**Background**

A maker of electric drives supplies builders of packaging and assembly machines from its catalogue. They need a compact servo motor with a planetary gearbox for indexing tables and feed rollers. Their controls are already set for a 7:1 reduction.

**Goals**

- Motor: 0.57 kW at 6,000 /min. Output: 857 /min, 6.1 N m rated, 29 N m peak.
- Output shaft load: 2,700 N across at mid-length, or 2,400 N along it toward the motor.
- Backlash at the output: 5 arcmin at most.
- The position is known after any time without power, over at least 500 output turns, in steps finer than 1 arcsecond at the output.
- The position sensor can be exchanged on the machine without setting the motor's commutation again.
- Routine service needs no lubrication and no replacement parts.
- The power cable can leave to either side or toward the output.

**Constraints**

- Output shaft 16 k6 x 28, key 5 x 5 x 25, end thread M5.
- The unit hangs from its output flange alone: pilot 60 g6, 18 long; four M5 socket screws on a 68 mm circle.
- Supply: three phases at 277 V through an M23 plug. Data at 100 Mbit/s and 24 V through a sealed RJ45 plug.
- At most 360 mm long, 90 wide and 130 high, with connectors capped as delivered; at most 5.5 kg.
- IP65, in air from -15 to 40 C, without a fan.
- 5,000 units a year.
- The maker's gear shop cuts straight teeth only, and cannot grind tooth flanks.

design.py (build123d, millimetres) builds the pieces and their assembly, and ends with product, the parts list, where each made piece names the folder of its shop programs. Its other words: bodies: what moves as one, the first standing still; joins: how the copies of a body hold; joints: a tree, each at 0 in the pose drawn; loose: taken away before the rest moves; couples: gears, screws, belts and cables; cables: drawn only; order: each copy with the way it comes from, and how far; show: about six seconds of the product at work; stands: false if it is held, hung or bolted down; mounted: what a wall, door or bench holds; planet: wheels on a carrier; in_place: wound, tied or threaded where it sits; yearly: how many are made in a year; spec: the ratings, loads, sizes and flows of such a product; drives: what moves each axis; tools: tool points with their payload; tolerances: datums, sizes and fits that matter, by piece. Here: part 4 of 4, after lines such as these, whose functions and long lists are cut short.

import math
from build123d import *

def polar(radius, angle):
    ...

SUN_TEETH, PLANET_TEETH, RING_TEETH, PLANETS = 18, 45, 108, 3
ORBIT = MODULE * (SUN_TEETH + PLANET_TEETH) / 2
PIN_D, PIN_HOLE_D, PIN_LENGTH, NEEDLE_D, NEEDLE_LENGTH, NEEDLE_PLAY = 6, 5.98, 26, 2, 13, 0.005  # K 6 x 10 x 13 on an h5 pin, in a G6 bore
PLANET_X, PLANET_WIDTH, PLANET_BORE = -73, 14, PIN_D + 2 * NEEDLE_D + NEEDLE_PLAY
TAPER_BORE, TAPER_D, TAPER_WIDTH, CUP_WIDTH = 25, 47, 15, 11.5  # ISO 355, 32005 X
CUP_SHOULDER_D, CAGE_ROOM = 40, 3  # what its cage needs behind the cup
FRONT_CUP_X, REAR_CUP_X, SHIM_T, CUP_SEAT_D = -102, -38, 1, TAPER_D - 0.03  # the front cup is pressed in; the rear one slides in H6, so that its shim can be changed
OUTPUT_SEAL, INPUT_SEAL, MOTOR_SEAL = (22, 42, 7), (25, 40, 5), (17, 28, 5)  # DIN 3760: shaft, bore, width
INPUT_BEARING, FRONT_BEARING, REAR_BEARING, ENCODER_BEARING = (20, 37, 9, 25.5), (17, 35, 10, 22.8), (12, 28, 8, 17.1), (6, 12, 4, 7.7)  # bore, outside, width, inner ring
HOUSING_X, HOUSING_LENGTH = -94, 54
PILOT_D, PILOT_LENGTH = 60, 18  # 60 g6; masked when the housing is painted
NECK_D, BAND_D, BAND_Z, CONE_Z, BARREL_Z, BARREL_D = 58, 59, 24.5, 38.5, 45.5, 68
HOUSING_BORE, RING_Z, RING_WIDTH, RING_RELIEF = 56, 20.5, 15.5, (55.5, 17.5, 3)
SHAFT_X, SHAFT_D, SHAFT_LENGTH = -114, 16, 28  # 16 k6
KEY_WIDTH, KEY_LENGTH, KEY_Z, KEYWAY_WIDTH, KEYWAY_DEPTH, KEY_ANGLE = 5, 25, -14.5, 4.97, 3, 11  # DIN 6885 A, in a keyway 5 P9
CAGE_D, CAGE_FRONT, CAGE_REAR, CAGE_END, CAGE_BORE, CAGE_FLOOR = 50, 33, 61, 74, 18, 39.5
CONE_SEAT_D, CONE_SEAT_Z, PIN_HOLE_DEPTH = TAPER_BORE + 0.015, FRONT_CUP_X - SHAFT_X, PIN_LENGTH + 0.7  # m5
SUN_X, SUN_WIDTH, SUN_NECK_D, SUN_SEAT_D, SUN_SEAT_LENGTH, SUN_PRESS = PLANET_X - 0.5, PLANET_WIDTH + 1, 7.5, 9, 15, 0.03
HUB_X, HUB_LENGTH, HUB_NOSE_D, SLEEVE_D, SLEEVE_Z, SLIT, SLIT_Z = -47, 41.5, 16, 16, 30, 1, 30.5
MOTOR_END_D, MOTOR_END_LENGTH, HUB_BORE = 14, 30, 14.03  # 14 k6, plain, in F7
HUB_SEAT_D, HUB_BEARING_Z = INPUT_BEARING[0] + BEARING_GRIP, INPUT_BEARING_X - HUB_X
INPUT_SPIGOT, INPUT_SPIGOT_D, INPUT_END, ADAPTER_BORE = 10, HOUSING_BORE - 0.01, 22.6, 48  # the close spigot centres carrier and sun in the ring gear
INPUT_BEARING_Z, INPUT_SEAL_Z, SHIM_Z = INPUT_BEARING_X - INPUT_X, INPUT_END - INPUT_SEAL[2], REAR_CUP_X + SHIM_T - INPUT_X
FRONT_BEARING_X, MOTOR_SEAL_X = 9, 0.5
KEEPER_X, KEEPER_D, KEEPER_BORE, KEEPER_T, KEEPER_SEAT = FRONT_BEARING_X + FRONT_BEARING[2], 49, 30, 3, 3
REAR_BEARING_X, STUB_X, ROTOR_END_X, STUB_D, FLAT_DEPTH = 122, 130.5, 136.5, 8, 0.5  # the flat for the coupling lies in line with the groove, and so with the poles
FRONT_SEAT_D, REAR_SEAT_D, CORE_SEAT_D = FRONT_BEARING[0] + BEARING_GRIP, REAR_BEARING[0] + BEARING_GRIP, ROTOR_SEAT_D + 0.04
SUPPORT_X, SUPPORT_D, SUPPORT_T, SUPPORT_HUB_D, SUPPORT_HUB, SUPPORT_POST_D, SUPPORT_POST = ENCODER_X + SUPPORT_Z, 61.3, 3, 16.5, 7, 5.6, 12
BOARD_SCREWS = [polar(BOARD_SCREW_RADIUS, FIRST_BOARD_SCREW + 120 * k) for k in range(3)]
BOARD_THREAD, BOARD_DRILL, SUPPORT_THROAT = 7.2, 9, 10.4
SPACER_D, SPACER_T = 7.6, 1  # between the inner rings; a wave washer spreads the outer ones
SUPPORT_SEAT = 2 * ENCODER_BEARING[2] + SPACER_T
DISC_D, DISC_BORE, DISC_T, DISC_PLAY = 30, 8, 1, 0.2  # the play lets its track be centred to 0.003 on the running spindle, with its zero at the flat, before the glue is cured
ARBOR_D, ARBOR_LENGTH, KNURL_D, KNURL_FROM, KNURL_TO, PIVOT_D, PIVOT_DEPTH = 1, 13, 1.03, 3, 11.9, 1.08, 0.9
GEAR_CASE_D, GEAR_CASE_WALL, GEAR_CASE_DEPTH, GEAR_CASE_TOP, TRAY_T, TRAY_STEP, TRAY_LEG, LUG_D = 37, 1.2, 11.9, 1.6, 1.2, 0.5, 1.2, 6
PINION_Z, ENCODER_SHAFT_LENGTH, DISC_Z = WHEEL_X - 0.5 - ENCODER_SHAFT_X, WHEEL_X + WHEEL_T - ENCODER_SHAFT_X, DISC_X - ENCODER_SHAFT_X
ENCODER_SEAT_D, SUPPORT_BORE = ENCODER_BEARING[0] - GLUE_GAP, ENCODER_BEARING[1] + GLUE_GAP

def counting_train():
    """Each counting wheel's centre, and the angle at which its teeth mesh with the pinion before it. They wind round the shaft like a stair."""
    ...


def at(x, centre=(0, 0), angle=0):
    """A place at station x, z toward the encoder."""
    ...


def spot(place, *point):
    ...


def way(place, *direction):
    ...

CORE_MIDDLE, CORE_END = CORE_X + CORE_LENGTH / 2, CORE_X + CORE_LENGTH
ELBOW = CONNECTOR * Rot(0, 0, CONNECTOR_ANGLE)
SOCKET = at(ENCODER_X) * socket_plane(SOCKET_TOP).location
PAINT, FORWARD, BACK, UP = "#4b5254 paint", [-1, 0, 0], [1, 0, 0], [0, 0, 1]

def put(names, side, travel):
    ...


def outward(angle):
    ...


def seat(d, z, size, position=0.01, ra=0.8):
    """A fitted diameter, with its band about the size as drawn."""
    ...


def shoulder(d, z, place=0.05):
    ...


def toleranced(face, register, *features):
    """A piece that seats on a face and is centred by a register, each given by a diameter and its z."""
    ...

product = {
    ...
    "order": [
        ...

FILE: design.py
        put("@gearbox", FORWARD, 40),  # with surface sealant round the pilot; the clamp screw is then tightened through the plug's hole
        *[{"put": [f"Motor screw-{k + 1}"], "path": [[21, 0, 0], [20 * v for v in outward(45 + 90 * k)]]} for k in range(4)],
        put("Plug ring-1", [0, 1, 0], 10), put("Access plug-1", [0, 1, 0], 15), put("Key-1", outward(KEY_ANGLE), 10),
        put("Nameplate-1", UP, 5), put("Warning label-1", [0, -1, 0], 5), put("Warning sign-1", [0, -1, 0], 5), put("Works label-1", [0, 1, 0], 5),
        put("Power cap-1", way(ELBOW, 1, 0, 0), 25), put("Signal cap-1", way(SOCKET, 0, 0, 1), 20),
    ],
    "show": [
        {"move": {"swivel": -95}, "seconds": 1},
        {"move": {"output": 90}, "seconds": 0.7},
        {"move": {"output": 180}, "seconds": 0.7},
        {"move": {"output": 720}, "seconds": 2, "steady": True},
        {"move": {"output": 360}, "seconds": 1.2},
        {"move": {"swivel": 0}, "seconds": 1},
    ],
    # The pilot is g6 and the shaft ends are k6; their bands are drawn out to the nominal size here
    # A planet may stand 0.016 off its place before a mesh closes. Its pin and the spigot each stray 0.007, the carrier's seats and the ring gear 0.005: 0.012 as a root sum of squares.
    # Four shoulders stray 0.2 either way between the taper bearings, whose widths take up to 0.4 and whose press fits 0.1: the shim comes to between 0.3 and 1.2.
    "tolerances": {
        "Gear housing": toleranced((PILOT_D + 1, 0), (CUP_SEAT_D, 0), seat(PILOT_D, -PILOT_LENGTH / 2, [-0.029, 0], 0.02), seat(CUP_SEAT_D, 0, "JS6"), seat(HOUSING_BORE, BARREL_Z, "H5"),
                                   shoulder(CUP_SHOULDER_D + 2, FRONT_CUP_X - HOUSING_X), shoulder(BARREL_D - 2, HOUSING_LENGTH)),
        "Output shaft": toleranced((CONE_SEAT_D + 3, CONE_SEAT_Z + TAPER_WIDTH), (CONE_SEAT_D, CONE_SEAT_Z + 5), seat(SHAFT_D, KEY_Z, [0, 0.012], 0.02),
                                   *[seat(CONE_SEAT_D, z + 5, "js5") for z in (CONE_SEAT_Z, CAGE_REAR)], shoulder(CONE_SEAT_D + 3, CAGE_REAR),
                                   *[{"at": [*polar(ORBIT, 360 * k / PLANETS), CAGE_REAR - 2], "d": PIN_HOLE_D, "size": "H6", "position": 0.015} for k in range(PLANETS)]),
        "Planet": {"general": "ISO 2768-fH", "features": [seat(PLANET_BORE, PLANET_WIDTH / 2, "H6", ra=0.2)]},
        "Sun gear": {"general": "ISO 2768-fH", "features": [seat(SUN_SEAT_D + SUN_PRESS, HUB_X - SUN_X + 5, "js5")]},
        "Input hub": toleranced((INPUT_SEAL[0] - 2, HUB_BEARING_Z + INPUT_BEARING[2]), (HUB_SEAT_D, HUB_BEARING_Z + 5), seat(HUB_SEAT_D, HUB_BEARING_Z + 5, "js5"), seat(SUN_SEAT_D, 5, "H6")),
        "Input housing": toleranced((BARREL_D - 2, 0), (INPUT_SPIGOT_D, -1), seat(INPUT_SPIGOT_D, -1, "js5"), seat(TAPER_D, -5, "H6"),
                                    seat(INPUT_BEARING[1], INPUT_BEARING_Z + 5, "H6"), shoulder(CUP_SHOULDER_D + 2, SHIM_Z)),
        "Motor shaft": toleranced((FRONT_SEAT_D + 2, KEEPER_X), (FRONT_SEAT_D, FRONT_BEARING_X + 5), seat(MOTOR_END_D, -MOTOR_END_LENGTH / 2, [0, 0.012], 0.02),
                                  seat(FRONT_SEAT_D, FRONT_BEARING_X + 5, "js5"), seat(REAR_SEAT_D, REAR_BEARING_X + 4, "js5"), seat(CORE_SEAT_D, CORE_MIDDLE, "js6", 0.02)),
        # the reading gap
        "Encoder support": {"general": "ISO 2768-mK", "datums": [[0, (SUPPORT_THROAT + SUPPORT_BORE) / 4, SUPPORT_HUB - SUPPORT_SEAT], [0, SUPPORT_BORE / 2, 0]],
                            "features": [{"at": [x + 2, y, SUPPORT_POST], "place": 0.05} for x, y in BOARD_SCREWS]},
        "Encoder shaft": toleranced((SPACER_D - 0.8, DISC_Z - 1.5), (ENCODER_SEAT_D, DISC_Z - 4), shoulder(DISC_BORE + 2, DISC_Z, 0.03)),
        "Gear tray": {"features": [{"at": spot(Pos(*centre, TRAY_STEP - PIVOT_DEPTH / 2)), "position": 0.13} for centre, _ in counting_train()]},
    },
    "stands": False,
    "mounted": ["Gear housing-1"],
    "spec": {
        "size": [325, None, None],
        "grams": 5000,
        "volts": 277,
        "watts": 570,
        "ip": 65,
        "rpm": 6000,
        "celsius": [-15, 40],
        "mates": [["Gear housing-1", "PCD 68"]],
        "loads": [{"on": "Output shaft-1", "newtons": 2700, "way": [0, 0, -1], "at": spot(at(SHAFT_X - SHAFT_LENGTH / 2))},
                  {"on": "Output shaft-1", "newtons": 2400, "way": BACK, "at": spot(at(SHAFT_X - SHAFT_LENGTH))}, {"joint": "output", "newton_metres": 29}],
    },
}
